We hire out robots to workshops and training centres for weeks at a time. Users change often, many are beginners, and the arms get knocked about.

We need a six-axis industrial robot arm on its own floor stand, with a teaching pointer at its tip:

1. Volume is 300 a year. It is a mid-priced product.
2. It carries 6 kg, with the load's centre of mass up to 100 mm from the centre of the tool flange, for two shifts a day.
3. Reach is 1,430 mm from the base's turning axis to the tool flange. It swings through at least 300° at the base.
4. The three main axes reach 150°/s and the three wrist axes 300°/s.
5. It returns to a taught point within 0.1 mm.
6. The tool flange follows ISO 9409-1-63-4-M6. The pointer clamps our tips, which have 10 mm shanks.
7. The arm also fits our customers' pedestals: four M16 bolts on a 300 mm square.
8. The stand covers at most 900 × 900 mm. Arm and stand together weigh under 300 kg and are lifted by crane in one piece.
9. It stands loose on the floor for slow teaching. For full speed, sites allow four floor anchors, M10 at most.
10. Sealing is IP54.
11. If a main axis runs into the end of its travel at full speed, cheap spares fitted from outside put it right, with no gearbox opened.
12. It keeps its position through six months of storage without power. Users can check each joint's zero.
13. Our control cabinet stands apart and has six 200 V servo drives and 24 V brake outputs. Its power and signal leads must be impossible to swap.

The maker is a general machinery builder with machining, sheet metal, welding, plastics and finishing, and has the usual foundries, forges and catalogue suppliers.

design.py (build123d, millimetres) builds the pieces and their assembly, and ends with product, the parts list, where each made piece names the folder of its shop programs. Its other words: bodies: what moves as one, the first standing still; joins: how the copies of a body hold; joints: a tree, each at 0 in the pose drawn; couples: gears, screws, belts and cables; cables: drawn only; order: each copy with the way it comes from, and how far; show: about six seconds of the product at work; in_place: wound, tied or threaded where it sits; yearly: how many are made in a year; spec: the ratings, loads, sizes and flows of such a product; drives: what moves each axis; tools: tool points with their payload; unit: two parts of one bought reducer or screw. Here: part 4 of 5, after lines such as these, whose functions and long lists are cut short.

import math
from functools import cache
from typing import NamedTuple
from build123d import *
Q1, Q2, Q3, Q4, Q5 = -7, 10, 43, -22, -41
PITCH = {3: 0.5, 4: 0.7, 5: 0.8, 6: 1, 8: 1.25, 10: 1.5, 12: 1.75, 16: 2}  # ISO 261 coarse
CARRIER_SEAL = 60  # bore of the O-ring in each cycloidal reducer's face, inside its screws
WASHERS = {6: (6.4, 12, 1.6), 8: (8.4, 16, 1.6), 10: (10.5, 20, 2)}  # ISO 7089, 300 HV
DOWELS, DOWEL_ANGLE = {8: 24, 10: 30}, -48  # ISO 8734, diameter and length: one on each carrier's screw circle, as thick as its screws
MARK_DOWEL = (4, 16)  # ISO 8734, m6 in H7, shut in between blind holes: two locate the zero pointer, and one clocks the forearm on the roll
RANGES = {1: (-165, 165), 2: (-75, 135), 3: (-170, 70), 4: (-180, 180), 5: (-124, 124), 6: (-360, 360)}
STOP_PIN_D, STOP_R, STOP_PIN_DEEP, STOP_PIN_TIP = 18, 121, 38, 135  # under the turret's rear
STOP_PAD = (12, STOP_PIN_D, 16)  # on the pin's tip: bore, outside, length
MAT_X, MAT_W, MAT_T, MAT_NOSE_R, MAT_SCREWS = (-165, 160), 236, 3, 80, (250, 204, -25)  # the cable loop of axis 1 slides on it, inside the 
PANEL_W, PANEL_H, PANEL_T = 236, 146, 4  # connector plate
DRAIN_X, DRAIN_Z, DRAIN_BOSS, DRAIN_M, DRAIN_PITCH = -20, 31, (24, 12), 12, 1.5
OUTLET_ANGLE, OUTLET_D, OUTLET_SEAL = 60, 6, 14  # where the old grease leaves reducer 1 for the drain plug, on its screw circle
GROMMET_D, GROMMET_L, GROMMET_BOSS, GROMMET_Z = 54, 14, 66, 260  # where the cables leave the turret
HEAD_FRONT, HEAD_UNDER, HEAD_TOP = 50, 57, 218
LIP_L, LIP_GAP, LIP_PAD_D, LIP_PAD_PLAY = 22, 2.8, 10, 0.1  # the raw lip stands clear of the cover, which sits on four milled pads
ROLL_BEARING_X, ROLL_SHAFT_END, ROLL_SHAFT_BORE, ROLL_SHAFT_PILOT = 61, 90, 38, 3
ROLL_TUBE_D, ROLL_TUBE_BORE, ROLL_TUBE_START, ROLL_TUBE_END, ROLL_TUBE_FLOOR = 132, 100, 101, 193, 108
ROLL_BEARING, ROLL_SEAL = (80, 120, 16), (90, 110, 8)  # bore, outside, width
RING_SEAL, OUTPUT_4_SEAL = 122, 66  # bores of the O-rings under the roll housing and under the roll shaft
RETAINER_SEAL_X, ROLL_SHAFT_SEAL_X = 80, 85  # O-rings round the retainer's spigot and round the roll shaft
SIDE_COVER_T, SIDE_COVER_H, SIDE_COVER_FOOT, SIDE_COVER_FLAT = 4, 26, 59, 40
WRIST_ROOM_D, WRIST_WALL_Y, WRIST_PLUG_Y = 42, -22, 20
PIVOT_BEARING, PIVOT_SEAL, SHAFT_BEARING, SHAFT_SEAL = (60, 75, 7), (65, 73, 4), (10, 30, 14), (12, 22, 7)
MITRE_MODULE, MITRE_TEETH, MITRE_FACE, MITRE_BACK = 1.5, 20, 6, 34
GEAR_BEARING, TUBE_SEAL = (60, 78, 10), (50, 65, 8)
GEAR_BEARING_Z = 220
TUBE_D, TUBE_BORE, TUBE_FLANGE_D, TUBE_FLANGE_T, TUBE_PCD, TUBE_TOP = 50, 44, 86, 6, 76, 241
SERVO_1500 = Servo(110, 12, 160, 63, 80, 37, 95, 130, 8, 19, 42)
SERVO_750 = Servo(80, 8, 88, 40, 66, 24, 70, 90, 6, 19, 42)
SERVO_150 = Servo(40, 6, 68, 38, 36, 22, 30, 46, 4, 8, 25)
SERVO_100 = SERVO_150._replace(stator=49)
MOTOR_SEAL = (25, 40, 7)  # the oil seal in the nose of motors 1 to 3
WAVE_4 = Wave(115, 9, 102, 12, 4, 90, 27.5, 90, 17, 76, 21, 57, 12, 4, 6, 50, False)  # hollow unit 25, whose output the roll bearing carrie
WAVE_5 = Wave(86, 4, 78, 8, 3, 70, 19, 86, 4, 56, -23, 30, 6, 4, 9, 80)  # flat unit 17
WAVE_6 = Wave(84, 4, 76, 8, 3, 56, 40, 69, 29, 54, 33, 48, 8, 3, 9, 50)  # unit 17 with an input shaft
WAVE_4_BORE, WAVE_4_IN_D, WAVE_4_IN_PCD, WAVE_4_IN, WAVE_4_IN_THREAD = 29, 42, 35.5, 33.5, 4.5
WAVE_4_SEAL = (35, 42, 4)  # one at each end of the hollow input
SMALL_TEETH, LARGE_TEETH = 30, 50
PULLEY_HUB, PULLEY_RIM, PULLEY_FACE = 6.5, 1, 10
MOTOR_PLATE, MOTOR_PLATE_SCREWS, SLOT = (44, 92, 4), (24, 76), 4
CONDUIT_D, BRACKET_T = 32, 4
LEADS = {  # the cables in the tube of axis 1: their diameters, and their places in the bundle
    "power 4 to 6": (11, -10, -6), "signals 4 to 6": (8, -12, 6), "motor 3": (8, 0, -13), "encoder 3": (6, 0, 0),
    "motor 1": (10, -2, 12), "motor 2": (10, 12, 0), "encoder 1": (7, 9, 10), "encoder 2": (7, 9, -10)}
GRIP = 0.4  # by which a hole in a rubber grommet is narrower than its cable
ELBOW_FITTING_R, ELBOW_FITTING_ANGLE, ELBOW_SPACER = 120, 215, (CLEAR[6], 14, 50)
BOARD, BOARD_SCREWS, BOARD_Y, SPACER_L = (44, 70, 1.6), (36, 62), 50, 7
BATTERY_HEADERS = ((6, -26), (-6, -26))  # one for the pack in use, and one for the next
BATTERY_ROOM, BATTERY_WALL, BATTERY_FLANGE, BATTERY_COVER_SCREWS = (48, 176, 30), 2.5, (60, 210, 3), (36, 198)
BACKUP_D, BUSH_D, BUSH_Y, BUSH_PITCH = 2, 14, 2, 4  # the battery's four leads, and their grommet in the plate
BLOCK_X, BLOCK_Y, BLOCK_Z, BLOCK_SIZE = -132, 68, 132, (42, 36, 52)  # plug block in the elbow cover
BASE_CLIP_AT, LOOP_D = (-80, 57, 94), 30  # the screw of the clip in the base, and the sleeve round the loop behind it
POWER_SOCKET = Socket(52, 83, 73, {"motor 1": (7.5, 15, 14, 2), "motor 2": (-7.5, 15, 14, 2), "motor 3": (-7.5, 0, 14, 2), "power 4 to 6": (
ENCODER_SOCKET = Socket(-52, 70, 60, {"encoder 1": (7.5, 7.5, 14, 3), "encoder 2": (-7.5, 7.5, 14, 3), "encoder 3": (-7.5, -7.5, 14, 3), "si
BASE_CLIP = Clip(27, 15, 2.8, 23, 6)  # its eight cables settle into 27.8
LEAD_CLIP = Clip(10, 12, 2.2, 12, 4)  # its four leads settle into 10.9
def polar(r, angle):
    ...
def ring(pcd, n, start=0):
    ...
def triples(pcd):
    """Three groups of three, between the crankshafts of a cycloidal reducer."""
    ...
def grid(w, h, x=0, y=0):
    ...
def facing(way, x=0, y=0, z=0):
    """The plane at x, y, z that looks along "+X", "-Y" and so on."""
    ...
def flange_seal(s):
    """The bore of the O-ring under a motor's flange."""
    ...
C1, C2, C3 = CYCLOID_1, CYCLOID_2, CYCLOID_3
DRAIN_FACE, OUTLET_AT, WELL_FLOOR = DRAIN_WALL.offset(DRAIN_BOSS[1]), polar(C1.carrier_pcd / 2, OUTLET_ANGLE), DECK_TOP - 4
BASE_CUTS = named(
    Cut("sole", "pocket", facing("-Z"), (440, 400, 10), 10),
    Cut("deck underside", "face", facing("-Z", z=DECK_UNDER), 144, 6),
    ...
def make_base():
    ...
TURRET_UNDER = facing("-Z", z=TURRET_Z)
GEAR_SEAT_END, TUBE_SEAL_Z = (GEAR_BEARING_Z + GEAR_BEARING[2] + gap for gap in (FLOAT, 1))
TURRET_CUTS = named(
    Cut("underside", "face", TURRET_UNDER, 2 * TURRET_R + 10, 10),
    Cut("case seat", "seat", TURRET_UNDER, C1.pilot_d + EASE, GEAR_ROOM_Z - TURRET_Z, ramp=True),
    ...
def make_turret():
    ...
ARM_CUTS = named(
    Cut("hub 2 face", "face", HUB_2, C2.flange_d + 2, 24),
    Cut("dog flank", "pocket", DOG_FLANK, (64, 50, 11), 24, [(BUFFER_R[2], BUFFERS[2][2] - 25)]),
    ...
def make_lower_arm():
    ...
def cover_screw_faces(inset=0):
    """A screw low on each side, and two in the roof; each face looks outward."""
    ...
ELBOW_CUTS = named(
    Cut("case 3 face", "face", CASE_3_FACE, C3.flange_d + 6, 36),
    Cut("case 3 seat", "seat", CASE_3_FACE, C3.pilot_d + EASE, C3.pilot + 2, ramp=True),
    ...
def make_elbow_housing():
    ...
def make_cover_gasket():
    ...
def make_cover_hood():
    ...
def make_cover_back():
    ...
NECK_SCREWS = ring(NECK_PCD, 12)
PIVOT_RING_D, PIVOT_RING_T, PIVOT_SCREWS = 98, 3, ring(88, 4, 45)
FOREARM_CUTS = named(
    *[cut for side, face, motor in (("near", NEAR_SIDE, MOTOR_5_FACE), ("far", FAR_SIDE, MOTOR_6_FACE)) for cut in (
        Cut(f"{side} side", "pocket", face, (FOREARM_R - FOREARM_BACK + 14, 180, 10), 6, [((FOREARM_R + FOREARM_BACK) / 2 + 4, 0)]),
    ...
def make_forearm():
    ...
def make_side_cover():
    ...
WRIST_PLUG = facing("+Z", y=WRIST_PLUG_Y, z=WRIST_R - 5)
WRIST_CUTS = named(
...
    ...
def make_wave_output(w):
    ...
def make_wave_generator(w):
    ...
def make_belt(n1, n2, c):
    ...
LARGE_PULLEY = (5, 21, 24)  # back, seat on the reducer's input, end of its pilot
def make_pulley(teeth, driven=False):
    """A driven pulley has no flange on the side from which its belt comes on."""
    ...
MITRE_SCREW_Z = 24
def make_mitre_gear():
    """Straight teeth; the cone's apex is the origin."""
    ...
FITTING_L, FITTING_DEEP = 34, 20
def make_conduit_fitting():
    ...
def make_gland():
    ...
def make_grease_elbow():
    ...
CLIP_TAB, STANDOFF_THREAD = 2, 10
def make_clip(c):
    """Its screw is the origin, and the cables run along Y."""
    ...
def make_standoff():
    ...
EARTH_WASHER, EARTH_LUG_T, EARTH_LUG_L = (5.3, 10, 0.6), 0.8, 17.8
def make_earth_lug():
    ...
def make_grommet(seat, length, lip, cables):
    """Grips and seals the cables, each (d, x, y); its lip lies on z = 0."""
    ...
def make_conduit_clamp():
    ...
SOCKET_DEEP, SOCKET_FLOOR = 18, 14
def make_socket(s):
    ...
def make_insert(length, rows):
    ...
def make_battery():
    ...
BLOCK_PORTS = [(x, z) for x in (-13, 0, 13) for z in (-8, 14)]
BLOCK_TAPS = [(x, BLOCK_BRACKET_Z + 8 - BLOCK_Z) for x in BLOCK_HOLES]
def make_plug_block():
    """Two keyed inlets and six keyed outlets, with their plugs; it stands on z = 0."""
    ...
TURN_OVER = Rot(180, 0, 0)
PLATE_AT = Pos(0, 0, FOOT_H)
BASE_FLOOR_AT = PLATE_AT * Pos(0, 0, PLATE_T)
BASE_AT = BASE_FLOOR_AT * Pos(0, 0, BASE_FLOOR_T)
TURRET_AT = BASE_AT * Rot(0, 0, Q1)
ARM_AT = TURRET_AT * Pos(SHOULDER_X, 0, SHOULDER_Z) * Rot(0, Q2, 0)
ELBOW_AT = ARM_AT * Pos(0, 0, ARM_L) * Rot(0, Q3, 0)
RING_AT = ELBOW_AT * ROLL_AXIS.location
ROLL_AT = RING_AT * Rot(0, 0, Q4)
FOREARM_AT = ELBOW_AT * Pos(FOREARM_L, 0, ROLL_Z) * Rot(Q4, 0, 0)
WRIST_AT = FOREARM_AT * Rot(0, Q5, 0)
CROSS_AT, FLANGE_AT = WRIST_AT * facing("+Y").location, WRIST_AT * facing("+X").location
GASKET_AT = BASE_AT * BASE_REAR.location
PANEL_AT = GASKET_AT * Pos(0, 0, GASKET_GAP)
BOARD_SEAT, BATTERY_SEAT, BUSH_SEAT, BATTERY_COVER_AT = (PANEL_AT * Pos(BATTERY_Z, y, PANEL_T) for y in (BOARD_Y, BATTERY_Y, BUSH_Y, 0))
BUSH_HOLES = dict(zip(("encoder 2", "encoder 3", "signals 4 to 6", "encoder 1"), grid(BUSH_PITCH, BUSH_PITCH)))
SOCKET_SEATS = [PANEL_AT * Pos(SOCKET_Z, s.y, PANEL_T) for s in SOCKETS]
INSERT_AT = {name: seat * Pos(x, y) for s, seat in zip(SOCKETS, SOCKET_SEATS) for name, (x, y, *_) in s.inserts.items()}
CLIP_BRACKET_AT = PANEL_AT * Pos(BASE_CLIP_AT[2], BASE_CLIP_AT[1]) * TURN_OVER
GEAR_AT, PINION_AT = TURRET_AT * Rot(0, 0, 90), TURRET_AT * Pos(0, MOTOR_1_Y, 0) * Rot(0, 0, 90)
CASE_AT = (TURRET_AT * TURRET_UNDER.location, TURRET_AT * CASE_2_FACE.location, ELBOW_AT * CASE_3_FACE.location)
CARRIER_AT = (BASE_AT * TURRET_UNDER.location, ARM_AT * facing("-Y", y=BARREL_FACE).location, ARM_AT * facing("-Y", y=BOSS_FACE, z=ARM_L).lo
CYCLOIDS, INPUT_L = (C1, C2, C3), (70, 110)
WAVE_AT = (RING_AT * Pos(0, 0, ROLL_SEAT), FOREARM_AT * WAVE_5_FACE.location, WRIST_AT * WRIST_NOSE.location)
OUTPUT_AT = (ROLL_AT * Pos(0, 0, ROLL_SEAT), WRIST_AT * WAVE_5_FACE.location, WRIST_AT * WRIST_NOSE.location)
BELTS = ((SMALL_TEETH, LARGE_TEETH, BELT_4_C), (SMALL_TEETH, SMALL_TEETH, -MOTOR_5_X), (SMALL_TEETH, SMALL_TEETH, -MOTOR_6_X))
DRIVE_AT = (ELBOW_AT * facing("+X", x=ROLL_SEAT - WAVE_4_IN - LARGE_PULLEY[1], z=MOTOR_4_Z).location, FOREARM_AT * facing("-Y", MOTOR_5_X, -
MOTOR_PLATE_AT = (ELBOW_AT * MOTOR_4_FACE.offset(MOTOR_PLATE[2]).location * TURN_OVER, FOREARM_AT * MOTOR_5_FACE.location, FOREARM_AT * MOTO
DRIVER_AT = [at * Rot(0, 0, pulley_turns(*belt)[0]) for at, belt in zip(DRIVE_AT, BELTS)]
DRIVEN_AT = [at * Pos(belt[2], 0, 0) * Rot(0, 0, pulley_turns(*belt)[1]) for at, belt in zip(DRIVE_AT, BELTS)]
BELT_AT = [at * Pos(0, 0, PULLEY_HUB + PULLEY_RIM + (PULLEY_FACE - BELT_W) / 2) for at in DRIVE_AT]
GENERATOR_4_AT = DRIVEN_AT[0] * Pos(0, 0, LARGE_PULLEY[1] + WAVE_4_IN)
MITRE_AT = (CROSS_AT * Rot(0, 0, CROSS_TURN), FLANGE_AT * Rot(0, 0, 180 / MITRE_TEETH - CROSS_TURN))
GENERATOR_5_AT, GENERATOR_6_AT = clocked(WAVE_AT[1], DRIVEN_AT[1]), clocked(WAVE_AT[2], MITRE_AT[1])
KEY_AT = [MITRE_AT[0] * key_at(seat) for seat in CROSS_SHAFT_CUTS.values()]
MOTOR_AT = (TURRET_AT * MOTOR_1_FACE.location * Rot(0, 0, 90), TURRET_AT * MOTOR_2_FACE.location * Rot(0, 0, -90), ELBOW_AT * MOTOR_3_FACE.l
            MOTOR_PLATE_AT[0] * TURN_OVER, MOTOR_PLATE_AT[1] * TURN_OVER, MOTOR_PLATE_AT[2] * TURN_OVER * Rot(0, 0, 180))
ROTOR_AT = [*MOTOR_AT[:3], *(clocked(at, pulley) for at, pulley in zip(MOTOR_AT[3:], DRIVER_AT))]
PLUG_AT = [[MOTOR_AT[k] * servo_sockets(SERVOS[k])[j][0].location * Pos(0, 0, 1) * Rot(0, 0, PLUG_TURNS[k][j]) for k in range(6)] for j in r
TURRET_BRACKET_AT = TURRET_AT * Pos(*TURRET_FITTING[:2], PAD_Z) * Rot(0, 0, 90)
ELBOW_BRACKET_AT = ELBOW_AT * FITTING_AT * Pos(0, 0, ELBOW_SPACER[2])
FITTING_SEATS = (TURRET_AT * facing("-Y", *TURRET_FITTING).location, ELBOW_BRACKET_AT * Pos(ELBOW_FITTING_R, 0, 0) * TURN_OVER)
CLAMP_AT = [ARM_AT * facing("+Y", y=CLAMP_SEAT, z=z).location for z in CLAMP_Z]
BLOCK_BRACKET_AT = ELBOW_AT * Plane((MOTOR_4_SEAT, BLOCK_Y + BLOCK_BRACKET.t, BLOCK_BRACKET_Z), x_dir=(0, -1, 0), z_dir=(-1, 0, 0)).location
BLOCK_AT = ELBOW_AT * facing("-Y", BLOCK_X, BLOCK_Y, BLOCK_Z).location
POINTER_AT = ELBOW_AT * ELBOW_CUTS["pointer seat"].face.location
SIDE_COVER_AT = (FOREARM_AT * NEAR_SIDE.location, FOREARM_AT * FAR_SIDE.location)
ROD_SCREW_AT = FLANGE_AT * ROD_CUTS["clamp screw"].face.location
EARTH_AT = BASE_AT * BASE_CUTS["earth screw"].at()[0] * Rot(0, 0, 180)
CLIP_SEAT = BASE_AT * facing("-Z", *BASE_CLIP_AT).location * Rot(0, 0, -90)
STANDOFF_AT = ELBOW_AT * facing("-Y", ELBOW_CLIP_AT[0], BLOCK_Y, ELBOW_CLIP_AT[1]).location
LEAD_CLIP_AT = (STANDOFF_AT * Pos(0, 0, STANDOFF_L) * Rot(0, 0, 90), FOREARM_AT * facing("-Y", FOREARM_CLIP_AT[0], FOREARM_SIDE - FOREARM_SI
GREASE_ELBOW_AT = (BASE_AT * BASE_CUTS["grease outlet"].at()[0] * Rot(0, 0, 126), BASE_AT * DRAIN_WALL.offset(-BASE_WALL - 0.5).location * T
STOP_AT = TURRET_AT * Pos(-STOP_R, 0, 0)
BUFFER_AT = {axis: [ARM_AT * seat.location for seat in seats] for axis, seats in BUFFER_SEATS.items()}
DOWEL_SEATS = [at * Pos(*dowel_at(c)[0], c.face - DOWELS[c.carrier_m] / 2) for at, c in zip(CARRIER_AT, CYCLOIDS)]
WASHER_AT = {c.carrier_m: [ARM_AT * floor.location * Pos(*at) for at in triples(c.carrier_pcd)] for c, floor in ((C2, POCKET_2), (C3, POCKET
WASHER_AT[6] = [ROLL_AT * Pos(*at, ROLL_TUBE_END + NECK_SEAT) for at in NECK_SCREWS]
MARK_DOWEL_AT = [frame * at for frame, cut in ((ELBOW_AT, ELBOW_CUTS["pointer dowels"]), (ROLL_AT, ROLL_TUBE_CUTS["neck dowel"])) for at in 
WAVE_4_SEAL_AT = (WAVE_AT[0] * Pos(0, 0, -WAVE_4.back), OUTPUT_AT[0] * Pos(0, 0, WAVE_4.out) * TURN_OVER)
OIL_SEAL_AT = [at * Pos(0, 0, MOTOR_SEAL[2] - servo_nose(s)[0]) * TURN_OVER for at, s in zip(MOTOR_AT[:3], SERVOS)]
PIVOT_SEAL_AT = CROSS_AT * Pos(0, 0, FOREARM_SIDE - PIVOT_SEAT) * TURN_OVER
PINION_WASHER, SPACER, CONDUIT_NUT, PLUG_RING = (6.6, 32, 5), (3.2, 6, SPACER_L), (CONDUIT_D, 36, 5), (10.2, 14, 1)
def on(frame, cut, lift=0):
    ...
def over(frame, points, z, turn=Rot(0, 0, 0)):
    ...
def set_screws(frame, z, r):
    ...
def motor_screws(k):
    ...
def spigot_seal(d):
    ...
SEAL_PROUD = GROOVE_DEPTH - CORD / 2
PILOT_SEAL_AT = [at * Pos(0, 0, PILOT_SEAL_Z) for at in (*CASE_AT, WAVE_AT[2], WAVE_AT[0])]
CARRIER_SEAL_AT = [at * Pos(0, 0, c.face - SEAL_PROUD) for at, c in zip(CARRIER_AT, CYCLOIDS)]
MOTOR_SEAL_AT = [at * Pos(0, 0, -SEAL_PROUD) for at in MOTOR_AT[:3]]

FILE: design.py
# Cap screws are grade 12.9. Those of carriers 2 and 3 and of the neck bear on hard washers and machined seats, and are tightened to 38, 23 and 11 kN.
# All screws go in with thread locker; those that shut a grease way, or pass into a greased or sealed room, with thread sealant
FIXINGS = {  # what the screws hold: their size, body and places
    "base": ("ISO4762 M16x35", "base", on(BASE_AT, BASE_CUTS["bolt seats"])),
    "base floor": ("ISO4762 M5x16", "base", on(BASE_AT, BASE_CUTS["floor screw seats"])),
    "carrier 1": ("ISO4762 M10x30", "base", on(BASE_AT, BASE_CUTS["carrier screws"])),
    "cable tube": ("ISO4762 M5x16", "base", on(BASE_AT, TUBE_CUTS["screws"])),
    "earth": ("ISO4762 M5x10", "base", [EARTH_AT * Pos(0, 0, EARTH_WASHER[2] + EARTH_LUG_T)]),
    "slide mat": ("ISO7380 M4x8", "base", on(BASE_FLOOR_AT, BASE_FLOOR_CUTS["mat screws"], MAT_T)),
    "cable clip": ("ISO4762 M6x16", "base", [CLIP_SEAT * Pos(0, 0, CLIP_TAB)]),
    "clip bracket": ("ISO4762 M4x8", "base", on(PANEL_AT, PANEL_CUTS["bracket screws"].from_behind(), BRACKET_T)),
    "connector plate": ("ISO4762 M5x12", "base", on(PANEL_AT, PANEL_CUTS["screws"])),
    "sockets": ("ISO4762 M4x8", "base", on(PANEL_AT, PANEL_CUTS["socket screws"], 4)),
    "board": ("ISO4762 M3x12", "base", on(PANEL_AT, PANEL_CUTS["board screws"], SPACER_L + BOARD[2])),
    "battery": ("ISO4762 M3x6", "base", on(PANEL_AT, PANEL_CUTS["battery screws"], 3)),
    "battery cover": ("ISO4762 M4x10", "base", on(PANEL_AT, PANEL_CUTS["cover screws"], LIP_GAP + BATTERY_FLANGE[2])),
    "stop pin": ("ISO4762 M6x20", "turret", on(STOP_AT, HOLDER_CUTS["pin screw"])),
    "stop holder": ("ISO4762 M6x20", "turret", on(STOP_AT, HOLDER_CUTS["screws"])),
    "case 1": ("ISO4762 M10x30", "turret", on(TURRET_AT, TURRET_CUTS["case 1 screws"], C1.flange)),
    "grease ports 1": ("ISO4026 M6x8", "turret", on(TURRET_AT, TURRET_CUTS["grease ports"])),
    "grease outlet 2": ("ISO4026 M6x8", "turret", on(TURRET_AT, TURRET_CUTS["grease outlet"])),
    "centre gear": ("ISO4762 M5x20", "centre gear", on(GEAR_AT, GEAR_CUTS["screws"])),
    "pinion": ("ISO7380 M6x25", "rotor 1", [PINION_AT * Pos(0, 0, PINION_Z - PINION_WASHER[2]) * TURN_OVER]),  # grade 10.9, tightened to 7 kN
    "motor 1": ("ISO4762 M8x25", "turret", motor_screws(0)),
    "motor 2": ("ISO4762 M8x25", "turret", motor_screws(1)),
    "case 2": ("ISO4762 M8x40", "turret", on(TURRET_AT, TURRET_CUTS["case 2 screws"], C2.flange)),
    "input gear 2": ("ISO4762 M6x20", "rotor 2", [MOTOR_AT[1] * Pos(0, 0, -INPUT_FLOOR) * TURN_OVER]),
    "turret bracket": ("ISO4762 M6x16", "turret", on(TURRET_AT, TURRET_CUTS["bracket screws"], BRACKET_T)),
    "carrier 2": ("ISO4762 M10x35", "lower arm", [at * Pos(0, 0, WASHERS[10][2]) for at in WASHER_AT[10]]),
    "carrier 3": ("ISO4762 M8x40", "lower arm", [at * Pos(0, 0, WASHERS[8][2]) for at in WASHER_AT[8]]),
    "arm grease ports": ("ISO4026 M6x8", "lower arm", on(ARM_AT, ARM_CUTS["grease port 2"]) + on(ARM_AT, ARM_CUTS["grease port 3"])),
    "clamps": ("ISO4762 M6x20", "lower arm", on(ARM_AT, ARM_CUTS["clamp screws"])),
    "case 3": ("ISO4762 M6x35", "elbow", on(ELBOW_AT, ELBOW_CUTS["case 3 screws"], C3.flange)),
    "motor 3": ("ISO4762 M6x20", "elbow", motor_screws(2)),
    "input gear 3": ("ISO4762 M6x20", "rotor 3", [MOTOR_AT[2] * Pos(0, 0, -INPUT_FLOOR) * TURN_OVER]),
    "elbow bracket": ("ISO4762 M6x65", "elbow", on(ELBOW_BRACKET_AT, ELBOW_BRACKET_CUTS["screws"])),
    "grease port": ("ISO7380 M4x8", "elbow", on(ELBOW_AT, ELBOW_CUTS["grease port"])),
    "grease outlet 3": ("ISO4026 M6x8", "elbow", on(ELBOW_AT, ELBOW_CUTS["grease outlet"])),
    "reducer 4": ("ISO4762 M4x20", "elbow", on(ELBOW_AT, ELBOW_CUTS["reducer 4 screws"], WAVE_4.flange)),
    "large pulley": ("ISO4762 M3x20", "generator 4", over(DRIVEN_AT[0], ring(WAVE_4_IN_PCD, 6), LARGE_PULLEY[0], TURN_OVER)),
    "motor plate 4": ("ISO4762 M4x12", "elbow", on(ELBOW_AT, ELBOW_CUTS["motor 4 screws"], MOTOR_PLATE[2])),
    "motor 4": ("ISO4762 M4x10", "elbow", motor_screws(3)),
    "pulley 4": ("ISO4026 M4x6", "rotor 4", set_screws(DRIVER_AT[0], PULLEY_HUB / 2, PULLEY_HUB_D / 2)),
    "plug bracket": ("ISO4762 M4x10", "elbow", on(ELBOW_AT, ELBOW_CUTS["block screws"], BLOCK_BRACKET.t)),
    "plug block": ("ISO4762 M4x8", "elbow", over(BLOCK_AT, BLOCK_TAPS, -BLOCK_BRACKET.t, TURN_OVER)),
    "standoff": ("ISO4762 M4x10", "elbow", [STANDOFF_AT * Pos(0, 0, -BLOCK_BRACKET.t) * TURN_OVER]),
    "elbow clip": ("ISO4762 M4x10", "elbow", [LEAD_CLIP_AT[0] * Pos(0, 0, CLIP_TAB)]),
    "elbow cover": ("ISO7380 M4x10", "elbow", [ELBOW_AT * face.location for face in cover_screw_faces()]),
    "roll housing": ("ISO4762 M5x50", "elbow", on(RING_AT, RETAINER_CUTS["screws"])),
    "grease outlet 4": ("ISO4026 M4x6", "elbow", on(RING_AT, RETAINER_CUTS["grease outlet"])),
    "pointer": ("ISO4762 M4x16", "elbow", on(POINTER_AT, POINTER_CUTS["screws"])),
    "roll shaft": ("ISO4762 M4x12", "forearm", on(ROLL_AT, ROLL_SHAFT_CUTS["screws"])),
    "roll tube": ("ISO4762 M5x30", "forearm", over(ROLL_AT, ROLL_TUBE_SCREWS, ROLL_TUBE_FLOOR)),
    "neck": ("ISO4762 M6x25", "forearm", [at * Pos(0, 0, WASHERS[6][2]) for at in WASHER_AT[6]]),
    "forearm clip": ("ISO4762 M4x10", "forearm", [LEAD_CLIP_AT[1] * Pos(0, 0, CLIP_TAB)]),
    "reducer 5": ("ISO4762 M3x10", "forearm", on(FOREARM_AT, FOREARM_CUTS["reducer 5 screws"], WAVE_5.flange)),
    "pivot ring": ("ISO4762 M4x12", "forearm", on(FOREARM_AT, FOREARM_CUTS["pivot screws"], PIVOT_RING_T)),
    "motor plate 5": ("ISO4762 M4x12", "forearm", on(FOREARM_AT, FOREARM_CUTS["near motor screws"], MOTOR_PLATE[2])),
    "motor plate 6": ("ISO4762 M4x12", "forearm", on(FOREARM_AT, FOREARM_CUTS["far motor screws"], MOTOR_PLATE[2])),
    "motor 5": ("ISO4762 M4x10", "forearm", motor_screws(4)),
    "motor 6": ("ISO4762 M4x10", "forearm", motor_screws(5)),
    "pulley 5": ("ISO4026 M4x6", "rotor 5", set_screws(DRIVER_AT[1], PULLEY_HUB / 2, PULLEY_HUB_D / 2)),
    "pulley 6": ("ISO4026 M4x6", "rotor 6", set_screws(DRIVER_AT[2], PULLEY_HUB / 2, PULLEY_HUB_D / 2)),
    "driven pulley 5": ("ISO4026 M4x6", "generator 5", set_screws(DRIVEN_AT[1], PULLEY_HUB / 2, PULLEY_HUB_D / 2)),
    "driven pulley 6": ("ISO4026 M4x6", "cross shaft", set_screws(DRIVEN_AT[2], PULLEY_HUB / 2, PULLEY_HUB_D / 2)),
    "driving mitre": ("ISO4026 M4x6", "cross shaft", set_screws(MITRE_AT[0], MITRE_SCREW_Z, SHAFT_BEARING[0] / 2 + 6)),
    "driven mitre": ("ISO4026 M4x6", "generator 6", set_screws(MITRE_AT[1], MITRE_SCREW_Z, SHAFT_BEARING[0] / 2 + 6)),
    "near cover": ("ISO7380 M4x12", "forearm", on(FOREARM_AT, FOREARM_CUTS["near box screws"], SIDE_COVER_T) + on(FOREARM_AT, FOREARM_CUTS["near leg screws"], SIDE_COVER_T)),
    "far cover": ("ISO7380 M4x12", "forearm", on(FOREARM_AT, FOREARM_CUTS["far box screws"], SIDE_COVER_T) + on(FOREARM_AT, FOREARM_CUTS["far leg screws"], SIDE_COVER_T)),
    "output 5": ("ISO4762 M4x16", "wrist", over(CROSS_AT, WRIST_CUTS["output 5 screws"].points, WRIST_WALL_Y)),
    "bearing carrier": ("ISO4762 M3x20", "wrist", on(CROSS_AT, CARRIER_CUTS["screws"])),
    "reducer 6": ("ISO4762 M3x10", "wrist", on(WRIST_AT, WRIST_CUTS["reducer 6 screws"], WAVE_6.flange)),
    "wrist blank": ("ISO4026 M4x6", "wrist", on(WRIST_AT, WRIST_CUTS["clip screw"])),
    "output flange": ("ISO4762 M3x12", "flange", on(FLANGE_AT, FLANGE_CUTS["screws"])),
    "tool": ("ISO4762 M6x16", "flange", on(FLANGE_AT, TOOL_BASE_CUTS["screws"])),
    "rod": ("ISO4762 M5x16", "flange", [ROD_SCREW_AT * Pos(0, 0, 9)]),
}


def screw_places(size):
    return [at for kind, _, places in FIXINGS.values() if kind == size for at in places]


def screw(size):
    standard, thread = size.split(" M")
    return make_screw(standard, *map(int, thread.split("x")))


if __name__ == "__main__":
    foot, eye_bolt, lead_clip, spacer, clamp = make_foot(), make_eye_bolt(), make_clip(LEAD_CLIP), make_sleeve(*SPACER), make_conduit_clamp()
    motor_plate, side_cover, small_pulley, mitre_gear = make_motor_plate(), make_side_cover(), make_pulley(SMALL_TEETH), make_mitre_gear()
    power_plug, encoder_plug, fitting, fitting_nut = make_angle_plug(*POWER_PLUG), make_angle_plug(*ENCODER_PLUG), make_conduit_fitting(), make_nut(*CONDUIT_NUT)
    small_plug, driven_pulley, key, grease_elbow = make_angle_plug(*SMALL_PLUG), make_pulley(SMALL_TEETH, True), make_key(), make_grease_elbow()
    stop_buffer, elbow_buffer, mark_dowel, wave_4_seal = make_stop_buffer(), make_elbow_buffer(), make_pin(*MARK_DOWEL), make_lip_seal(*WAVE_4_SEAL)
    inserts = [INSERT_AT[name] * make_insert(length, rows) for s in SOCKETS for name, (_, _, length, rows) in s.inserts.items()]
    washers, dowels = {d: make_sleeve(*size) for d, size in WASHERS.items()}, {d: make_pin(d, length) for d, length in DOWELS.items()}
    assembly = Compound(children=[
        PLATE_AT * make_floor_plate(),  # Floor plate-1
        *[at * foot for at in over(PLATE_AT, PLATE_CUTS["feet"].points, 0)],  # Foot
        *[at * eye_bolt for at in on(PLATE_AT, PLATE_CUTS["eyes"])],  # Lifting eye
        BASE_FLOOR_AT * make_base_floor(),  # Base floor-1
        BASE_AT * make_slide_mat(),  # Slide mat-1
        BASE_AT * make_base(),  # Base-1
        BASE_AT * DRAIN_FACE.location * make_plug(DRAIN_M, 17, 3, 12, 6),  # Drain plug-1
        *[at * grease_elbow for at in GREASE_ELBOW_AT],  # Grease elbow
        CLIP_BRACKET_AT * make_clip_bracket(),  # Clip bracket-1
        CLIP_SEAT * make_clip(BASE_CLIP),  # Cable clip-1
        CLIP_SEAT * Pos(0, 0, -BRACKET_T) * TURN_OVER * make_nut(6, 10, 5.2),  # Clip nut-1
        BASE_AT * make_tube_liner(),  # Tube liner-1
        BASE_AT * make_cable_tube(),  # Cable tube-1
        BASE_AT * Pos(0, 0, TUBE_GROOVE_Z) * spigot_seal(TUBE_D),  # Tube O-ring-1
        EARTH_AT * make_sleeve(*EARTH_WASHER),  # Earth washer-1
        EARTH_AT * Pos(0, 0, EARTH_WASHER[2]) * make_earth_lug(),  # Earth lug-1
        GASKET_AT * make_plate_gasket(),  # Plate gasket-1
        PANEL_AT * make_connector_plate(),  # Connector plate-1
        SOCKET_SEATS[0] * make_socket(POWER_SOCKET),  # Panel socket-1
        *inserts[:3],  # Motor insert
        inserts[3],  # Wrist insert-1
        SOCKET_SEATS[1] * make_socket(ENCODER_SOCKET),  # Encoder socket-1
        *inserts[4:],  # Encoder insert
        *[at * spacer for at in over(BOARD_SEAT, grid(*BOARD_SCREWS), 0)],  # Board spacer
        BOARD_SEAT * Pos(0, 0, SPACER_L) * make_battery_board(),  # Battery board-1
        BATTERY_SEAT * make_battery(),  # Battery-1
        BUSH_SEAT * make_grommet(BUSH_D, PANEL_T + 2, 2, [(BACKUP_D, *at) for at in BUSH_HOLES.values()]),  # Battery grommet-1
        BATTERY_COVER_AT * make_battery_cover(),  # Battery cover-1
        BATTERY_COVER_AT * make_battery_gasket(),  # Battery gasket-1
        TURRET_AT * make_turret(),  # Turret-1
        STOP_AT * make_stop_holder(),  # Stop holder-1
        STOP_AT * make_stop_pin(),  # Stop pin-1
        STOP_AT * Pos(0, 0, STOP_PIN_TIP) * make_sleeve(*STOP_PAD),  # Stop pad-1
        TURRET_AT * Pos(0, 0, GROMMET_Z) * make_grommet(GROMMET_D, GROMMET_L, 4, LEADS.values()),  # Cable grommet-1
        CASE_AT[0] * make_cycloid_case(C1),  # Reducer 1 case-1
        CARRIER_AT[0] * make_cycloid_carrier(C1),  # Reducer 1 carrier-1
        GEAR_AT * TURRET_UNDER.location * make_input_sleeve(),  # Reducer 1 input-1
        GEAR_AT * make_centre_gear(),  # Centre gear-1
        PINION_AT * make_pinion(),  # Pinion-1
        PINION_AT * Pos(0, 0, PINION_Z - PINION_WASHER[2]) * make_sleeve(*PINION_WASHER),  # Pinion washer-1
        TURRET_AT * Pos(0, 0, GEAR_BEARING_Z) * make_bearing_ring(GEAR_BEARING, False),  # Thin bearing inner ring-1
        TURRET_AT * Pos(0, 0, GEAR_BEARING_Z) * make_bearing_ring(GEAR_BEARING, True),  # Thin bearing outer ring-1
        TURRET_AT * Pos(0, 0, TUBE_SEAL_Z + TUBE_SEAL[2]) * TURN_OVER * make_lip_seal(*TUBE_SEAL),  # Tube seal-1
        CASE_AT[1] * make_cycloid_case(C2),  # Reducer 2 case-1
        CARRIER_AT[1] * make_cycloid_carrier(C2),  # Reducer 2 carrier-1
        MOTOR_AT[1] * make_input_gear(INPUT_L[0]),  # Reducer 2 input-1
        TURRET_BRACKET_AT * make_turret_bracket(),  # Turret bracket-1
        *[at * fitting for at in FITTING_SEATS],  # Conduit fitting
        *[at * Pos(0, 0, -BRACKET_T) * TURN_OVER * fitting_nut for at in FITTING_SEATS],  # Fitting nut
        ARM_AT * make_lower_arm(),  # Lower arm-1
        *[at * stop_buffer for at in BUFFER_AT[2]],  # Stop buffer
        *[at * elbow_buffer for at in BUFFER_AT[3]],  # Elbow buffer
        *[at * washers[10] for at in WASHER_AT[10]],  # Washer M10
        *[at * washers[8] for at in WASHER_AT[8]],  # Washer M8
        *[at * washers[6] for at in WASHER_AT[6]],  # Washer M6
        *[at * dowels[10] for at in DOWEL_SEATS[:2]],  # Dowel 10
        DOWEL_SEATS[2] * dowels[8],  # Dowel 8-1
        *[at * mark_dowel for at in MARK_DOWEL_AT],  # Dowel 4
        *[at * clamp for at in CLAMP_AT],  # Conduit clamp
        ELBOW_AT * make_elbow_housing(),  # Elbow housing-1
        CASE_AT[2] * make_cycloid_case(C3),  # Reducer 3 case-1
        CARRIER_AT[2] * make_cycloid_carrier(C3),  # Reducer 3 carrier-1
        MOTOR_AT[2] * make_input_gear(INPUT_L[1]),  # Reducer 3 input-1
        *[at * make_sleeve(*ELBOW_SPACER) for at in on(ELBOW_AT, ELBOW_CUTS["fitting screws"])],  # Bracket spacer
        ELBOW_BRACKET_AT * make_elbow_bracket(),  # Elbow bracket-1
        ELBOW_AT * ELBOW_CUTS["sight plug"].face.location * make_plug(20, 25, 4, 14, 10),  # Elbow plug-1
        ELBOW_AT * ELBOW_CUTS["gland"].face.location * make_gland(),  # Cable gland-1
        BLOCK_BRACKET_AT * make_plug_bracket(),  # Plug bracket-1
        BLOCK_AT * make_plug_block(),  # Plug block-1
        STANDOFF_AT * make_standoff(),  # Clip standoff-1
        *[at * lead_clip for at in LEAD_CLIP_AT],  # Lead clip
        ELBOW_AT * make_cover_hood(),  # Cover hood-1

        ELBOW_AT * make_cover_back(),  # Cover back-1
        ELBOW_AT * make_cover_gasket(),  # Cover gasket-1
        WAVE_AT[0] * make_wave_housing(WAVE_4),  # Reducer 4 housing-1
        OUTPUT_AT[0] * make_wave_output(WAVE_4),  # Reducer 4 flexspline-1
        GENERATOR_4_AT * make_wave_generator(WAVE_4),  # Reducer 4 generator-1
        *[at * wave_4_seal for at in WAVE_4_SEAL_AT],  # Reducer 4 seal
        RING_AT * make_roll_housing(),  # Roll housing-1
        RING_AT * make_roll_retainer(),  # Roll retainer-1
        ROLL_AT * Pos(0, 0, ROLL_BEARING_X) * make_bearing_ring(ROLL_BEARING, False),  # Roll bearing inner ring-1
        ROLL_AT * Pos(0, 0, ROLL_BEARING_X) * make_bearing_ring(ROLL_BEARING, True),  # Roll bearing outer ring-1
        RING_AT * Pos(0, 0, RETAINER_FACE + ROLL_SEAL[2]) * TURN_OVER * make_lip_seal(*ROLL_SEAL),  # Roll seal-1
        POINTER_AT * make_zero_pointer(),  # Zero pointer-1
        ROLL_AT * make_roll_shaft(),  # Roll shaft-1
        ROLL_AT * make_cable_liner(),  # Cable liner-1
        ROLL_AT * make_roll_tube(),  # Roll tube-1
        FOREARM_AT * make_forearm(),  # Forearm-1
        *[at * side_cover for at in SIDE_COVER_AT],  # Side cover
        *[at * motor_plate for at in MOTOR_PLATE_AT],  # Motor plate
        *[at * small_pulley for at in DRIVER_AT],  # Small pulley
        *[at * driven_pulley for at in DRIVEN_AT[1:]],  # Driven pulley
        DRIVEN_AT[0] * make_pulley(LARGE_TEETH, True),  # Large pulley-1
        BELT_AT[0] * make_belt(*BELTS[0]),  # Belt 4-1
        BELT_AT[1] * make_belt(*BELTS[1]),  # Belt 5-1
        BELT_AT[2] * make_belt(*BELTS[2]),  # Belt 6-1
        WAVE_AT[1] * make_wave_housing(WAVE_5),  # Reducer 5 housing-1
        OUTPUT_AT[1] * make_wave_output(WAVE_5),  # Reducer 5 flexspline-1
        GENERATOR_5_AT * make_wave_generator(WAVE_5),  # Reducer 5 generator-1
        SIDE_COVER_AT[1] * make_pivot_ring(),  # Pivot ring-1
        CROSS_AT * Pos(0, 0, PIVOT_Y) * make_bearing_ring(PIVOT_BEARING, False),  # Pivot bearing inner ring-1
        CROSS_AT * Pos(0, 0, PIVOT_Y) * make_bearing_ring(PIVOT_BEARING, True),  # Pivot bearing outer ring-1
        PIVOT_SEAL_AT * make_lip_seal(*PIVOT_SEAL),  # Pivot seal-1
        WRIST_AT * make_wrist_body(),  # Wrist body-1
        WRIST_AT * WRIST_PLUG.location * make_sleeve(*PLUG_RING),  # Plug ring-1
        WRIST_AT * WRIST_PLUG.offset(PLUG_RING[2]).location * make_plug(10, 14, 3, 8, 5),  # Wrist plug-1
        CROSS_AT * Pos(0, 0, CARRIER_SEAL_Y) * spigot_seal(WRIST_ROOM_D),  # Wrist O-ring-1
        CROSS_AT * make_bearing_carrier(),  # Bearing carrier-1
        MITRE_AT[0] * make_cross_shaft(),  # Cross shaft-1
        *[at * key for at in KEY_AT],  # Key
        CROSS_AT * Pos(0, 0, MITRE_BACK) * make_bearing_ring(SHAFT_BEARING, False),  # Shaft bearing inner ring-1
        CROSS_AT * Pos(0, 0, MITRE_BACK) * make_bearing_ring(SHAFT_BEARING, True),  # Shaft bearing outer ring-1
        CROSS_AT * Pos(0, 0, MITRE_BACK) * TURN_OVER * make_circlip(),  # Circlip-1
        CROSS_AT * Pos(0, 0, SHAFT_SEAL_Y + SHAFT_SEAL[2]) * TURN_OVER * make_lip_seal(*SHAFT_SEAL),  # Shaft seal-1
        *[at * mitre_gear for at in MITRE_AT],  # Mitre gear
        WAVE_AT[2] * make_wave_housing(WAVE_6),  # Reducer 6 housing-1
        OUTPUT_AT[2] * make_wave_output(WAVE_6),  # Reducer 6 flexspline-1
        GENERATOR_6_AT * make_wave_generator(WAVE_6),  # Reducer 6 generator-1
        FLANGE_AT * make_output_flange(),  # Output flange-1
        FLANGE_AT * Pos(*DOWEL_AT[0], TOOL_FACE - 17) * make_pin(6, 16),  # Tool dowel-1
        FLANGE_AT * make_tool_base(),  # Tool base-1
        FLANGE_AT * make_tool_rod(),  # Tool rod-1
        ROD_SCREW_AT * make_nut(5, 8, 4.7),  # Rod nut-1
        *[at * make_servo_stator(SERVO_1500) for at in MOTOR_AT[:2]],  # Large motor stator
        *[at * make_servo_brake(SERVO_1500) for at in MOTOR_AT[:2]],  # Large motor brake
        *[at * make_servo_encoder(SERVO_1500) for at in MOTOR_AT[:2]],  # Large motor encoder
        *[at * make_servo_rotor(SERVO_1500) for at in MOTOR_AT[:2]],  # Large motor rotor
        *[at * make_lip_seal(*MOTOR_SEAL) for at in OIL_SEAL_AT[:2]],  # Large motor seal
        MOTOR_AT[2] * make_servo_stator(SERVO_750),  # Elbow motor stator-1
        MOTOR_AT[2] * make_servo_brake(SERVO_750),  # Elbow motor brake-1
        MOTOR_AT[2] * make_servo_encoder(SERVO_750),  # Elbow motor encoder-1
        MOTOR_AT[2] * make_servo_rotor(SERVO_750),  # Elbow motor rotor-1
        OIL_SEAL_AT[2] * make_lip_seal(*MOTOR_SEAL),  # Elbow motor seal-1
        MOTOR_AT[3] * make_servo_stator(SERVO_150),  # Roll motor stator-1
        MOTOR_AT[3] * make_servo_brake(SERVO_150),  # Roll motor brake-1
        MOTOR_AT[3] * make_servo_encoder(SERVO_150),  # Roll motor encoder-1
        ROTOR_AT[3] * make_servo_rotor(SERVO_150),  # Roll motor rotor-1
        *[at * make_servo_stator(SERVO_100) for at in MOTOR_AT[4:]],  # Wrist motor stator
        *[at * make_servo_brake(SERVO_100) for at in MOTOR_AT[4:]],  # Wrist motor brake
        *[at * make_servo_encoder(SERVO_100) for at in MOTOR_AT[4:]],  # Wrist motor encoder
        *[at * make_servo_rotor(SERVO_100) for at in ROTOR_AT[4:]],  # Wrist motor rotor
        *[at * power_plug for at in PLUG_AT[0][:3]],  # Power plug
        *[at * encoder_plug for at in PLUG_AT[1][:3]],  # Encoder plug
        *[at * small_plug for at in PLUG_AT[0][3:]],  # Small power plug
        *[at * small_plug for at in PLUG_AT[1][3:]],  # Small encoder plug
        PILOT_SEAL_AT[0] * spigot_seal(C1.pilot_d),  # Case 1 O-ring-1
        PILOT_SEAL_AT[1] * spigot_seal(C2.pilot_d),  # Case 2 O-ring-1
        PILOT_SEAL_AT[2] * spigot_seal(C3.pilot_d),  # Case 3 O-ring-1
        PILOT_SEAL_AT[3] * spigot_seal(WAVE_6.back_d),  # Case 6 O-ring-1
        PILOT_SEAL_AT[4] * spigot_seal(WAVE_4.back_d),  # Case 4 O-ring-1
        RING_AT * Pos(0, 0, HEAD_FRONT - SEAL_PROUD) * make_o_ring(RING_SEAL),  # Housing O-ring-1
        RING_AT * Pos(0, 0, RETAINER_SEAL_X) * spigot_seal(ROLL_BEARING[1]),  # Retainer O-ring-1
        ROLL_AT * Pos(0, 0, OUTPUT_4_X + SEAL_PROUD) * make_o_ring(OUTPUT_4_SEAL),  # Output O-ring-1
        ROLL_AT * Pos(0, 0, ROLL_SHAFT_SEAL_X) * spigot_seal(ROLL_BEARING[0]),  # Shaft O-ring-1
        *[at * make_o_ring(CARRIER_SEAL) for at in CARRIER_SEAL_AT],  # Carrier O-ring
        CARRIER_SEAL_AT[0] * Pos(*OUTLET_AT) * make_o_ring(OUTLET_SEAL),  # Outlet O-ring-1
        *[at * make_o_ring(flange_seal(SERVO_1500)) for at in MOTOR_SEAL_AT[:2]],  # Large motor O-ring
        MOTOR_SEAL_AT[2] * make_o_ring(flange_seal(SERVO_750)),  # Elbow motor O-ring-1
        *[at * screw("ISO4762 M3x6") for at in screw_places("ISO4762 M3x6")],  # Cap screw M3x6
        *[at * screw("ISO4762 M3x10") for at in screw_places("ISO4762 M3x10")],  # Cap screw M3x10
        *[at * screw("ISO4762 M3x12") for at in screw_places("ISO4762 M3x12")],  # Cap screw M3x12
        *[at * screw("ISO4762 M3x20") for at in screw_places("ISO4762 M3x20")],  # Cap screw M3x20
        *[at * screw("ISO4762 M4x8") for at in screw_places("ISO4762 M4x8")],  # Cap screw M4x8
        *[at * screw("ISO4762 M4x10") for at in screw_places("ISO4762 M4x10")],  # Cap screw M4x10
        *[at * screw("ISO4762 M4x12") for at in screw_places("ISO4762 M4x12")],  # Cap screw M4x12
        *[at * screw("ISO4762 M4x16") for at in screw_places("ISO4762 M4x16")],  # Cap screw M4x16
        *[at * screw("ISO4762 M4x20") for at in screw_places("ISO4762 M4x20")],  # Cap screw M4x20
        *[at * screw("ISO4762 M5x10") for at in screw_places("ISO4762 M5x10")],  # Cap screw M5x10
        *[at * screw("ISO4762 M5x12") for at in screw_places("ISO4762 M5x12")],  # Cap screw M5x12
        *[at * screw("ISO4762 M5x16") for at in screw_places("ISO4762 M5x16")],  # Cap screw M5x16
        *[at * screw("ISO4762 M5x20") for at in screw_places("ISO4762 M5x20")],  # Cap screw M5x20
        *[at * screw("ISO4762 M5x30") for at in screw_places("ISO4762 M5x30")],  # Cap screw M5x30
        *[at * screw("ISO4762 M5x50") for at in screw_places("ISO4762 M5x50")],  # Cap screw M5x50
        *[at * screw("ISO4762 M6x16") for at in screw_places("ISO4762 M6x16")],  # Cap screw M6x16
        *[at * screw("ISO4762 M6x20") for at in screw_places("ISO4762 M6x20")],  # Cap screw M6x20
        *[at * screw("ISO4762 M6x25") for at in screw_places("ISO4762 M6x25")],  # Cap screw M6x25
        *[at * screw("ISO4762 M6x35") for at in screw_places("ISO4762 M6x35")],  # Cap screw M6x35
        *[at * screw("ISO4762 M6x65") for at in screw_places("ISO4762 M6x65")],  # Cap screw M6x65
        *[at * screw("ISO4762 M8x25") for at in screw_places("ISO4762 M8x25")],  # Cap screw M8x25
        *[at * screw("ISO4762 M8x40") for at in screw_places("ISO4762 M8x40")],  # Cap screw M8x40
        *[at * screw("ISO4762 M10x30") for at in screw_places("ISO4762 M10x30")],  # Cap screw M10x30
        *[at * screw("ISO4762 M10x35") for at in screw_places("ISO4762 M10x35")],  # Cap screw M10x35
        *[at * screw("ISO4762 M16x35") for at in screw_places("ISO4762 M16x35")],  # Cap screw M16x35
        *[at * screw("ISO4026 M4x6") for at in screw_places("ISO4026 M4x6")],  # Set screw M4x6
        *[at * screw("ISO7380 M4x8") for at in screw_places("ISO7380 M4x8")],  # Button screw M4x8
        *[at * screw("ISO7380 M4x10") for at in screw_places("ISO7380 M4x10")],  # Button screw M4x10
        *[at * screw("ISO7380 M4x12") for at in screw_places("ISO7380 M4x12")],  # Button screw M4x12
        *[at * screw("ISO7380 M6x25") for at in screw_places("ISO7380 M6x25")],  # Button screw M6x25
        *[at * screw("ISO4026 M6x8") for at in screw_places("ISO4026 M6x8")],  # Set screw M6x8
    ])


# ================================================================ product
BLUE, ORANGE, BLACK = "#1f86e0 paint", "#d8401a paint", "#17181a paint"
SCREW_NAMES = {"ISO4762": "Cap screw", "ISO7380": "Button screw", "ISO4026": "Set screw"}
MOTORS = (("Large motor", 1), ("Large motor", 2), ("Elbow motor", 1), ("Roll motor", 1), ("Wrist motor", 1), ("Wrist motor", 2))
CARRIER_DOWELS = ("Dowel 10-1", "Dowel 10-2", "Dowel 8-1")
BUFFER_NAMES = {2: "Stop buffer", 3: "Elbow buffer"}


def point(frame, x=0, y=0, z=0):
    return [round(v, 4) for v in (frame * Pos(x, y, z)).position]


def way(frame, x=0, y=0, z=0):
    return [round(v, 6) for v in (frame * Pos(x, y, z)).position - frame.position]


def copies(name, *numbers):
    return [f"{name}-{k}" for k in numbers or (1,)]


def firsts(*names):
    return [f"{name}-1" for name in names]


def screw_name(size):
    standard, thread = size.split()
    return f"{SCREW_NAMES[standard]} {thread}"


def screw_copies(role):
    size, _, places = FIXINGS[role]
    before = sum(len(FIXINGS[other][2]) for other in list(FIXINGS)[: list(FIXINGS).index(role)] if FIXINGS[other][0] == size)
    return copies(screw_name(size), *range(before + 1, before + len(places) + 1))


def motor(axis, *parts):
    name, number = MOTORS[axis - 1]
    return [f"{name} {part}-{number}" for part in parts or ("stator", "brake", "encoder")]


def made(name, material, finish, **more):
    return {name: {"folder": name.lower().replace(" ", "_"), "material": material, "finish": finish, **more}}


def bought(name, sold_as, material, finish, grams, threads=(), **more):
    return {name: {"bought": sold_as, "material": material, "finish": finish, "grams": grams, **({"threads": list(threads)} if threads else {}), **more}}


def threads(d, z0, z1, points=((0, 0),), plane=Plane.XY, male=False, pitch=0):
    return [{"male": male, "d": d, "pitch": pitch or PITCH[d], "from": point(plane.location, x, y, z0), "to": point(plane.location, x, y, z1)} for x, y in points]


def set_screw_threads(z, r0, r1):
    return [thread for side in ("+X", "+Y") for thread in threads(4, r1, r0, plane=facing(side, z=z))]


def servo_pieces(name, s, rating, brake, grams):
    large = s.frame > 60
    sold_as = f"AC servo motor, frame {s.frame}, 200 V {rating}, 3000 rpm, 5000 at most, with keyed shaft, {'fkm oil seal, ' * large}24 V brake of {brake} N m and absolute encoder"
    power, encoder = (threads(d, h, 1, plane=face, male=True, pitch=1) for face, d, h in servo_sockets(s))
    return {**bought(f"{name} stator", sold_as, "steel", BLACK, round(0.52 * grams)), **bought(f"{name} brake", sold_as, "steel", BLACK, round(0.22 * grams), power),
            **bought(f"{name} encoder", sold_as, "aluminium", BLACK, round(0.03 * grams), encoder),
            **bought(f"{name} rotor", sold_as, "steel", "steel", round(0.23 * grams), threads(6, -s.shaft_l, 18 - s.shaft_l) * large),
            **(bought(f"{name} seal", sold_as, "rubber FKM", "black rubber", 8) if large else {})}


def cycloid_pieces(axis, c, sold_as, grams, input_threads=()):
    return {**bought(f"Reducer {axis} case", sold_as, "steel", "#3a302c paint", grams[0]),
            **bought(f"Reducer {axis} carrier", sold_as, "steel", "blackened steel", grams[1], threads(c.carrier_m, c.face, c.face - 18, triples(c.carrier_pcd))),
            **bought(f"Reducer {axis} input", sold_as, "steel", "steel", grams[2], input_threads)}


def wave_pieces(axis, w, sold_as, grams, input_threads=()):
    return {**bought(f"Reducer {axis} housing", sold_as, "steel", "blackened steel", grams[0]),
            **bought(f"Reducer {axis} flexspline", sold_as, "steel", "blackened steel", grams[1], threads(w.out_m, w.out, wave_inside(w)[0](w.out_thread), wave_screws(w)[1])),
            **bought(f"Reducer {axis} generator", sold_as, "steel", "steel", grams[2], input_threads),
            **(bought(f"Reducer {axis} seal", sold_as, "rubber FKM", "black rubber", 3) if w is WAVE_4 else {})}


def socket_pieces(name, sold_as, grams, inserts):
    return {**bought(name, sold_as, "aluminium", "grey paint", grams), **{k: v for insert, g in inserts.items() for k, v in bought(insert, sold_as, "PC", "grey plastic", g).items()}}


def bearing_pieces(name, sold_as, grams):
    return {**bought(f"{name} inner ring", sold_as, "steel", "steel", round(0.4 * grams)), **bought(f"{name} outer ring", sold_as, "steel", "steel", round(0.6 * grams))}


def hinge(name, on_body, moves, frame, axis):
    return {"name": name, "type": "hinge", "on": on_body, "moves": moves, "at": point(frame), "axis": way(frame, *axis)}


def main_axis(axis, *where):
    return {**hinge(f"axis {axis}", *where), "range": [limit - (Q1, Q2, Q3, Q4, Q5, 0)[axis - 1] for limit in RANGES[axis]]}


X, Y, Z, BACK, NEAR, DOWN = (1, 0, 0), (0, 1, 0), (0, 0, 1), (-1, 0, 0), (0, -1, 0), (0, 0, -1)


def put(names, frame=None, side=Z, travel=60):
    """A step of assembly: the copies, or the group, come from that side of the frame."""
    return {"put": [names] if isinstance(names, str) else names, **({"from": way(frame, *side), "travel": travel} if frame else {})}


def fasten(role, travel=0):
    size, _, places = FIXINGS[role]
    steps = {}
    for name, at in zip(screw_copies(role), places):
        steps.setdefault(tuple(round(v, 4) for v in way(at, *Z)), put([], at, Z, travel or int(size.split("x")[1]) + 10))["put"].append(name)
    return list(steps.values())


def group(name, *steps):
    return {"group": name, "steps": list(steps)}


def large_motor(axis):
    return put(motor(axis) + motor(axis, "rotor", "seal"))


def small_motor_group(axis):
    k = axis - 4
    return group(f"motor {axis}", put(motor(axis) + motor(axis, "rotor")), put(f"Motor plate-{k + 1}", MOTOR_AT[axis - 1], DOWN, 30), *fasten(f"motor {axis}", 140),
                 put(f"Small pulley-{k + 1}", DRIVE_AT[k], Z, 25), *fasten(f"pulley {axis}"), *plug_steps(axis))


def cycloid_steps(axis):
    parts = firsts(*(f"Reducer {axis} {part}" for part in ("case", "carrier", "input")))
    return [put(parts), put(f"Case {axis} O-ring-1", CASE_AT[axis - 1], DOWN, 70), put(f"Carrier O-ring-{axis}", CASE_AT[axis - 1], Z, 10), put(CARRIER_DOWELS[axis - 1], CASE_AT[axis - 1], Z, 20)]


def wave_parts(axis):
    return firsts(*(f"Reducer {axis} {part}" for part in ("housing", "flexspline", "generator"))) + copies("Reducer 4 seal", 1, 2) * (axis == 4)


def belt_step(axis):  # with the motor's plate slid in, the belt is hooked on its pulley and pushed onto the open side of the driven one, then tensioned by the slots
    return {"put": [f"Belt {axis}-1"], "in_place": "wound"}


def fitting_steps(k):
    return [put(f"Conduit fitting-{k + 1}", FITTING_SEATS[k], Z, 15), put(f"Fitting nut-{k + 1}", FITTING_SEATS[k], DOWN, 12)]


def plugs(axis):
    return [f"Power plug-{axis}", f"Encoder plug-{axis}"] if axis <= 3 else [f"Small power plug-{axis - 3}", f"Small encoder plug-{axis - 3}"]


def washer_steps(d):
    return [put(copies(f"Washer M{d}", *range(1, len(WASHER_AT[d]) + 1)), WASHER_AT[d][0], Z, 140)]


def from_the_side(names, lift):
    """The neck's washers or screws, which are tightened with a short angled key."""
    return [{"put": [name], "path": [way(ROLL_AT, 0, 0, lift), way(ROLL_AT, *at)]} for name, at in zip(names, NECK_SCREWS)]


def plug_steps(axis):
    return [put(name, places[axis - 1], Z, 10) for name, places in zip(plugs(axis), PLUG_AT)]


BODIES = {
    "base": firsts("Floor plate", "Base floor", "Base", "Reducer 1 carrier", "Cable tube", "Tube liner", "Carrier O-ring", "Outlet O-ring", "Dowel 10"),
    "turret": firsts("Turret", "Reducer 1 case", "Reducer 2 case", "Thin bearing outer ring", "Tube seal", "Turret bracket", "Conduit fitting", "Fitting nut", "Case 1 O-ring", "Case 2 O-ring", "Stop pin", "Cable grommet")
    + firsts("Stop holder", "Stop pad") + motor(1) + motor(2) + plugs(1) + plugs(2) + copies("Large motor O-ring", 1, 2) + copies("Large motor seal", 1, 2),
    "centre gear": firsts("Centre gear", "Reducer 1 input", "Thin bearing inner ring"),
    "rotor 1": motor(1, "rotor") + firsts("Pinion", "Pinion washer"),
    "lower arm": firsts("Lower arm", "Reducer 2 carrier", "Reducer 3 carrier") + copies("Conduit clamp", 1, 2) + copies("Carrier O-ring", 2, 3) + copies("Stop buffer", 1, 2) + copies("Elbow buffer", 1, 2)
    + copies("Washer M10", *range(1, 10)) + copies("Washer M8", *range(1, 10)) + list(CARRIER_DOWELS[1:]),
    "rotor 2": motor(2, "rotor") + ["Reducer 2 input-1"],
    "elbow": firsts("Elbow housing", "Reducer 3 case", "Case 3 O-ring", "Elbow motor O-ring", "Elbow bracket", "Elbow plug", "Cable gland", "Plug bracket", "Plug block", "Cover hood", "Cover back", "Cover gasket",
                    "Reducer 4 housing", "Roll housing", "Roll retainer", "Roll bearing outer ring", "Roll seal", "Zero pointer", "Motor plate", "Belt 4",
                    "Elbow motor seal", "Reducer 4 seal", "Case 4 O-ring", "Housing O-ring", "Retainer O-ring", "Clip standoff", "Lead clip")
    + motor(3) + motor(4) + plugs(3) + plugs(4) + copies("Bracket spacer", 1, 2) + copies("Dowel 4", 1, 2) + ["Conduit fitting-2", "Fitting nut-2"],
    "rotor 3": motor(3, "rotor") + ["Reducer 3 input-1"],
    "generator 4": firsts("Reducer 4 generator", "Large pulley"),
    "rotor 4": motor(4, "rotor") + ["Small pulley-1"],
    "forearm": firsts("Forearm", "Roll shaft", "Roll tube", "Cable liner", "Reducer 4 flexspline", "Roll bearing inner ring", "Reducer 5 housing", "Pivot ring", "Pivot bearing outer ring", "Pivot seal", "Belt 5", "Belt 6")
    + motor(5) + motor(6) + plugs(5) + plugs(6) + copies("Side cover", 1, 2) + copies("Motor plate", 2, 3) + copies("Washer M6", *range(1, 13))
    + ["Reducer 4 seal-2", "Output O-ring-1", "Shaft O-ring-1", "Dowel 4-3", "Lead clip-2"],
    "generator 5": ["Reducer 5 generator-1", "Driven pulley-1"],
    "rotor 5": motor(5, "rotor") + ["Small pulley-2"],
    "wrist": firsts("Wrist body", "Wrist plug", "Plug ring", "Wrist O-ring", "Case 6 O-ring", "Reducer 5 flexspline", "Bearing carrier", "Shaft bearing outer ring", "Circlip", "Shaft seal", "Reducer 6 housing", "Pivot bearing inner ring"),
    "cross shaft": firsts("Cross shaft", "Shaft bearing inner ring", "Mitre gear") + copies("Key", 1, 2) + ["Driven pulley-2"],
    "rotor 6": motor(6, "rotor") + ["Small pulley-3"],
    "generator 6": ["Reducer 6 generator-1", "Mitre gear-2"],
    "flange": firsts("Output flange", "Reducer 6 flexspline", "Tool dowel", "Tool base", "Tool rod", "Rod nut"),
}

LINK_AT = {"base": BASE_AT, "turret": TURRET_AT, "lower arm": ARM_AT, "elbow": ELBOW_AT, "forearm": FOREARM_AT}


def cable(d, start, *stations, finish="black rubber"):
    """From one terminal to another, each (body, frame that looks along the cable); between them (body, x, y, z) and its direction where that is set."""
    *between, end = stations
    points = [start[1].position, *(Vector(point(LINK_AT[s[0]], *s[1:4])) for s in between), end[1].position]
    ways = [way(LINK_AT[s[0]], *Vector(s[4]).normalized()) if s[4:] else [round(v, 4) for v in ((c - b) * ((b - a).length / (c - b).length) + (b - a) * ((c - b).length / (b - a).length)).normalized()]
            for s, a, b, c in zip(between, points, points[1:], points[2:])]
    return {"d": d, "finish": finish, "through": [[s[0], [round(v, 3) for v in p], w] for s, p, w in zip((start, *stations), points, (way(start[1], *Z), *ways, way(end[1], *DOWN)))]}


def at_socket(name, x=0, y=0):
    """The back of that cable's insert."""
    return "base", INSERT_AT[name] * Pos(x, y, -SOCKET_DEEP) * TURN_OVER


def at_motor(axis, j):
    """The power (0) or encoder (1) terminal of a motor."""
    body = ("turret", "turret", "elbow", "elbow", "forearm", "forearm")[axis - 1]
    _, d, h, reach = (POWER_PLUG, ENCODER_PLUG)[j] if axis <= 3 else SMALL_PLUG
    return body, PLUG_AT[j][axis - 1] * facing("+X", x=reach, z=h - d / 2 + 1).location


IN_CONDUIT = {"power 4 to 6": (6, 0), "signals 4 to 6": (-2, 7), "motor 3": (-2, -7), "encoder 3": (-9, 0)}


def at_fitting(k, name=None):
    """Where a lead, or the conduit itself, ends in a fitting."""
    return ("turret", "elbow")[k], FITTING_SEATS[k] * (Pos(*IN_CONDUIT[name], -8) * TURN_OVER if name else Pos(0, 0, FITTING_L - FITTING_DEEP))


def at_block(k):
    return "elbow", BLOCK_AT * Pos(*BLOCK_PORTS[k], BLOCK_SIZE[1])


def carried(frame, *stations):
    """Frames along a bundle of cables, from this one through each (x, y, z, direction), with no twist between them."""
    frames = [frame]
    for *at, along in stations:
        last, along = frames[-1], Vector(along).normalized()
        frames.append(Plane(at, x_dir=last.x_dir.rotate(Axis((0, 0, 0), last.z_dir.cross(along)), last.z_dir.get_angle(along)), z_dir=along))
    return frames


LOOP_Z = MAT_T + LOOP_D / 2
BASE_LOOP = carried(facing("+Z", z=TUBE_LINER_Z[0]), (-43, 34, 29, (9, -3, 3)), (-107, 16, LOOP_Z, (6, 7, 0)), (-119, -39, LOOP_Z, (-3, 10, 0)), (-48, -88, LOOP_Z, BACK), (60, -85, LOOP_Z, (-10, -2, 0)),
                    (128, 0, LOOP_Z, NEAR), (16, 80, 52, (10, -1, -3)), (BASE_CLIP_AT[0], BASE_CLIP_AT[1] + BASE_CLIP.arm, BASE_CLIP_AT[2] - BASE_CLIP.d / 2 - BASE_CLIP.t, X))[::-1]


def in_bundle(body, frame, x=0, y=0):
    return body, *frame.from_local_coords((x, y)), tuple(frame.z_dir)


def lead(name, to_clip, *on_turret):
    """A cable from its insert to the clip, once round the base in the sleeve, up the tube and through the grommet."""
    d, x, y = LEADS[name]
    clipped, sleeved = (polar(min((bore - d) / 2, math.hypot(x, y)), math.degrees(math.atan2(y, x))) for bore in (BASE_CLIP.d + GRIP, LOOP_D - 1))
    loop = [in_bundle("base", BASE_LOOP[0], *clipped), *(in_bundle("base", frame, *sleeved) for frame in BASE_LOOP[1:-1]), in_bundle("base", BASE_LOOP[-1], x, y)]
    return cable(d, at_socket(name), *[("base", *at) for at in to_clip], *loop, *[("turret", x, y, z, Z) for z in (GROMMET_Z - GROMMET_L, GROMMET_Z + 4)], *on_turret)


def battery_lead(pin, finish):
    """One pole of the pack, to the pin that far from the middle of its header."""
    x, y = BATTERY_HEADERS[0]
    pole = BATTERY_SEAT * facing("+Y", x=12 + pin, y=28, z=7).location
    return cable(1.5, ("base", pole), ("base", -231, 2, 129 + pin), ("base", -233, 10, 127 + pin), ("base", BOARD_SEAT * Pos(x + pin, y, HEADER_TOP)), finish=finish)
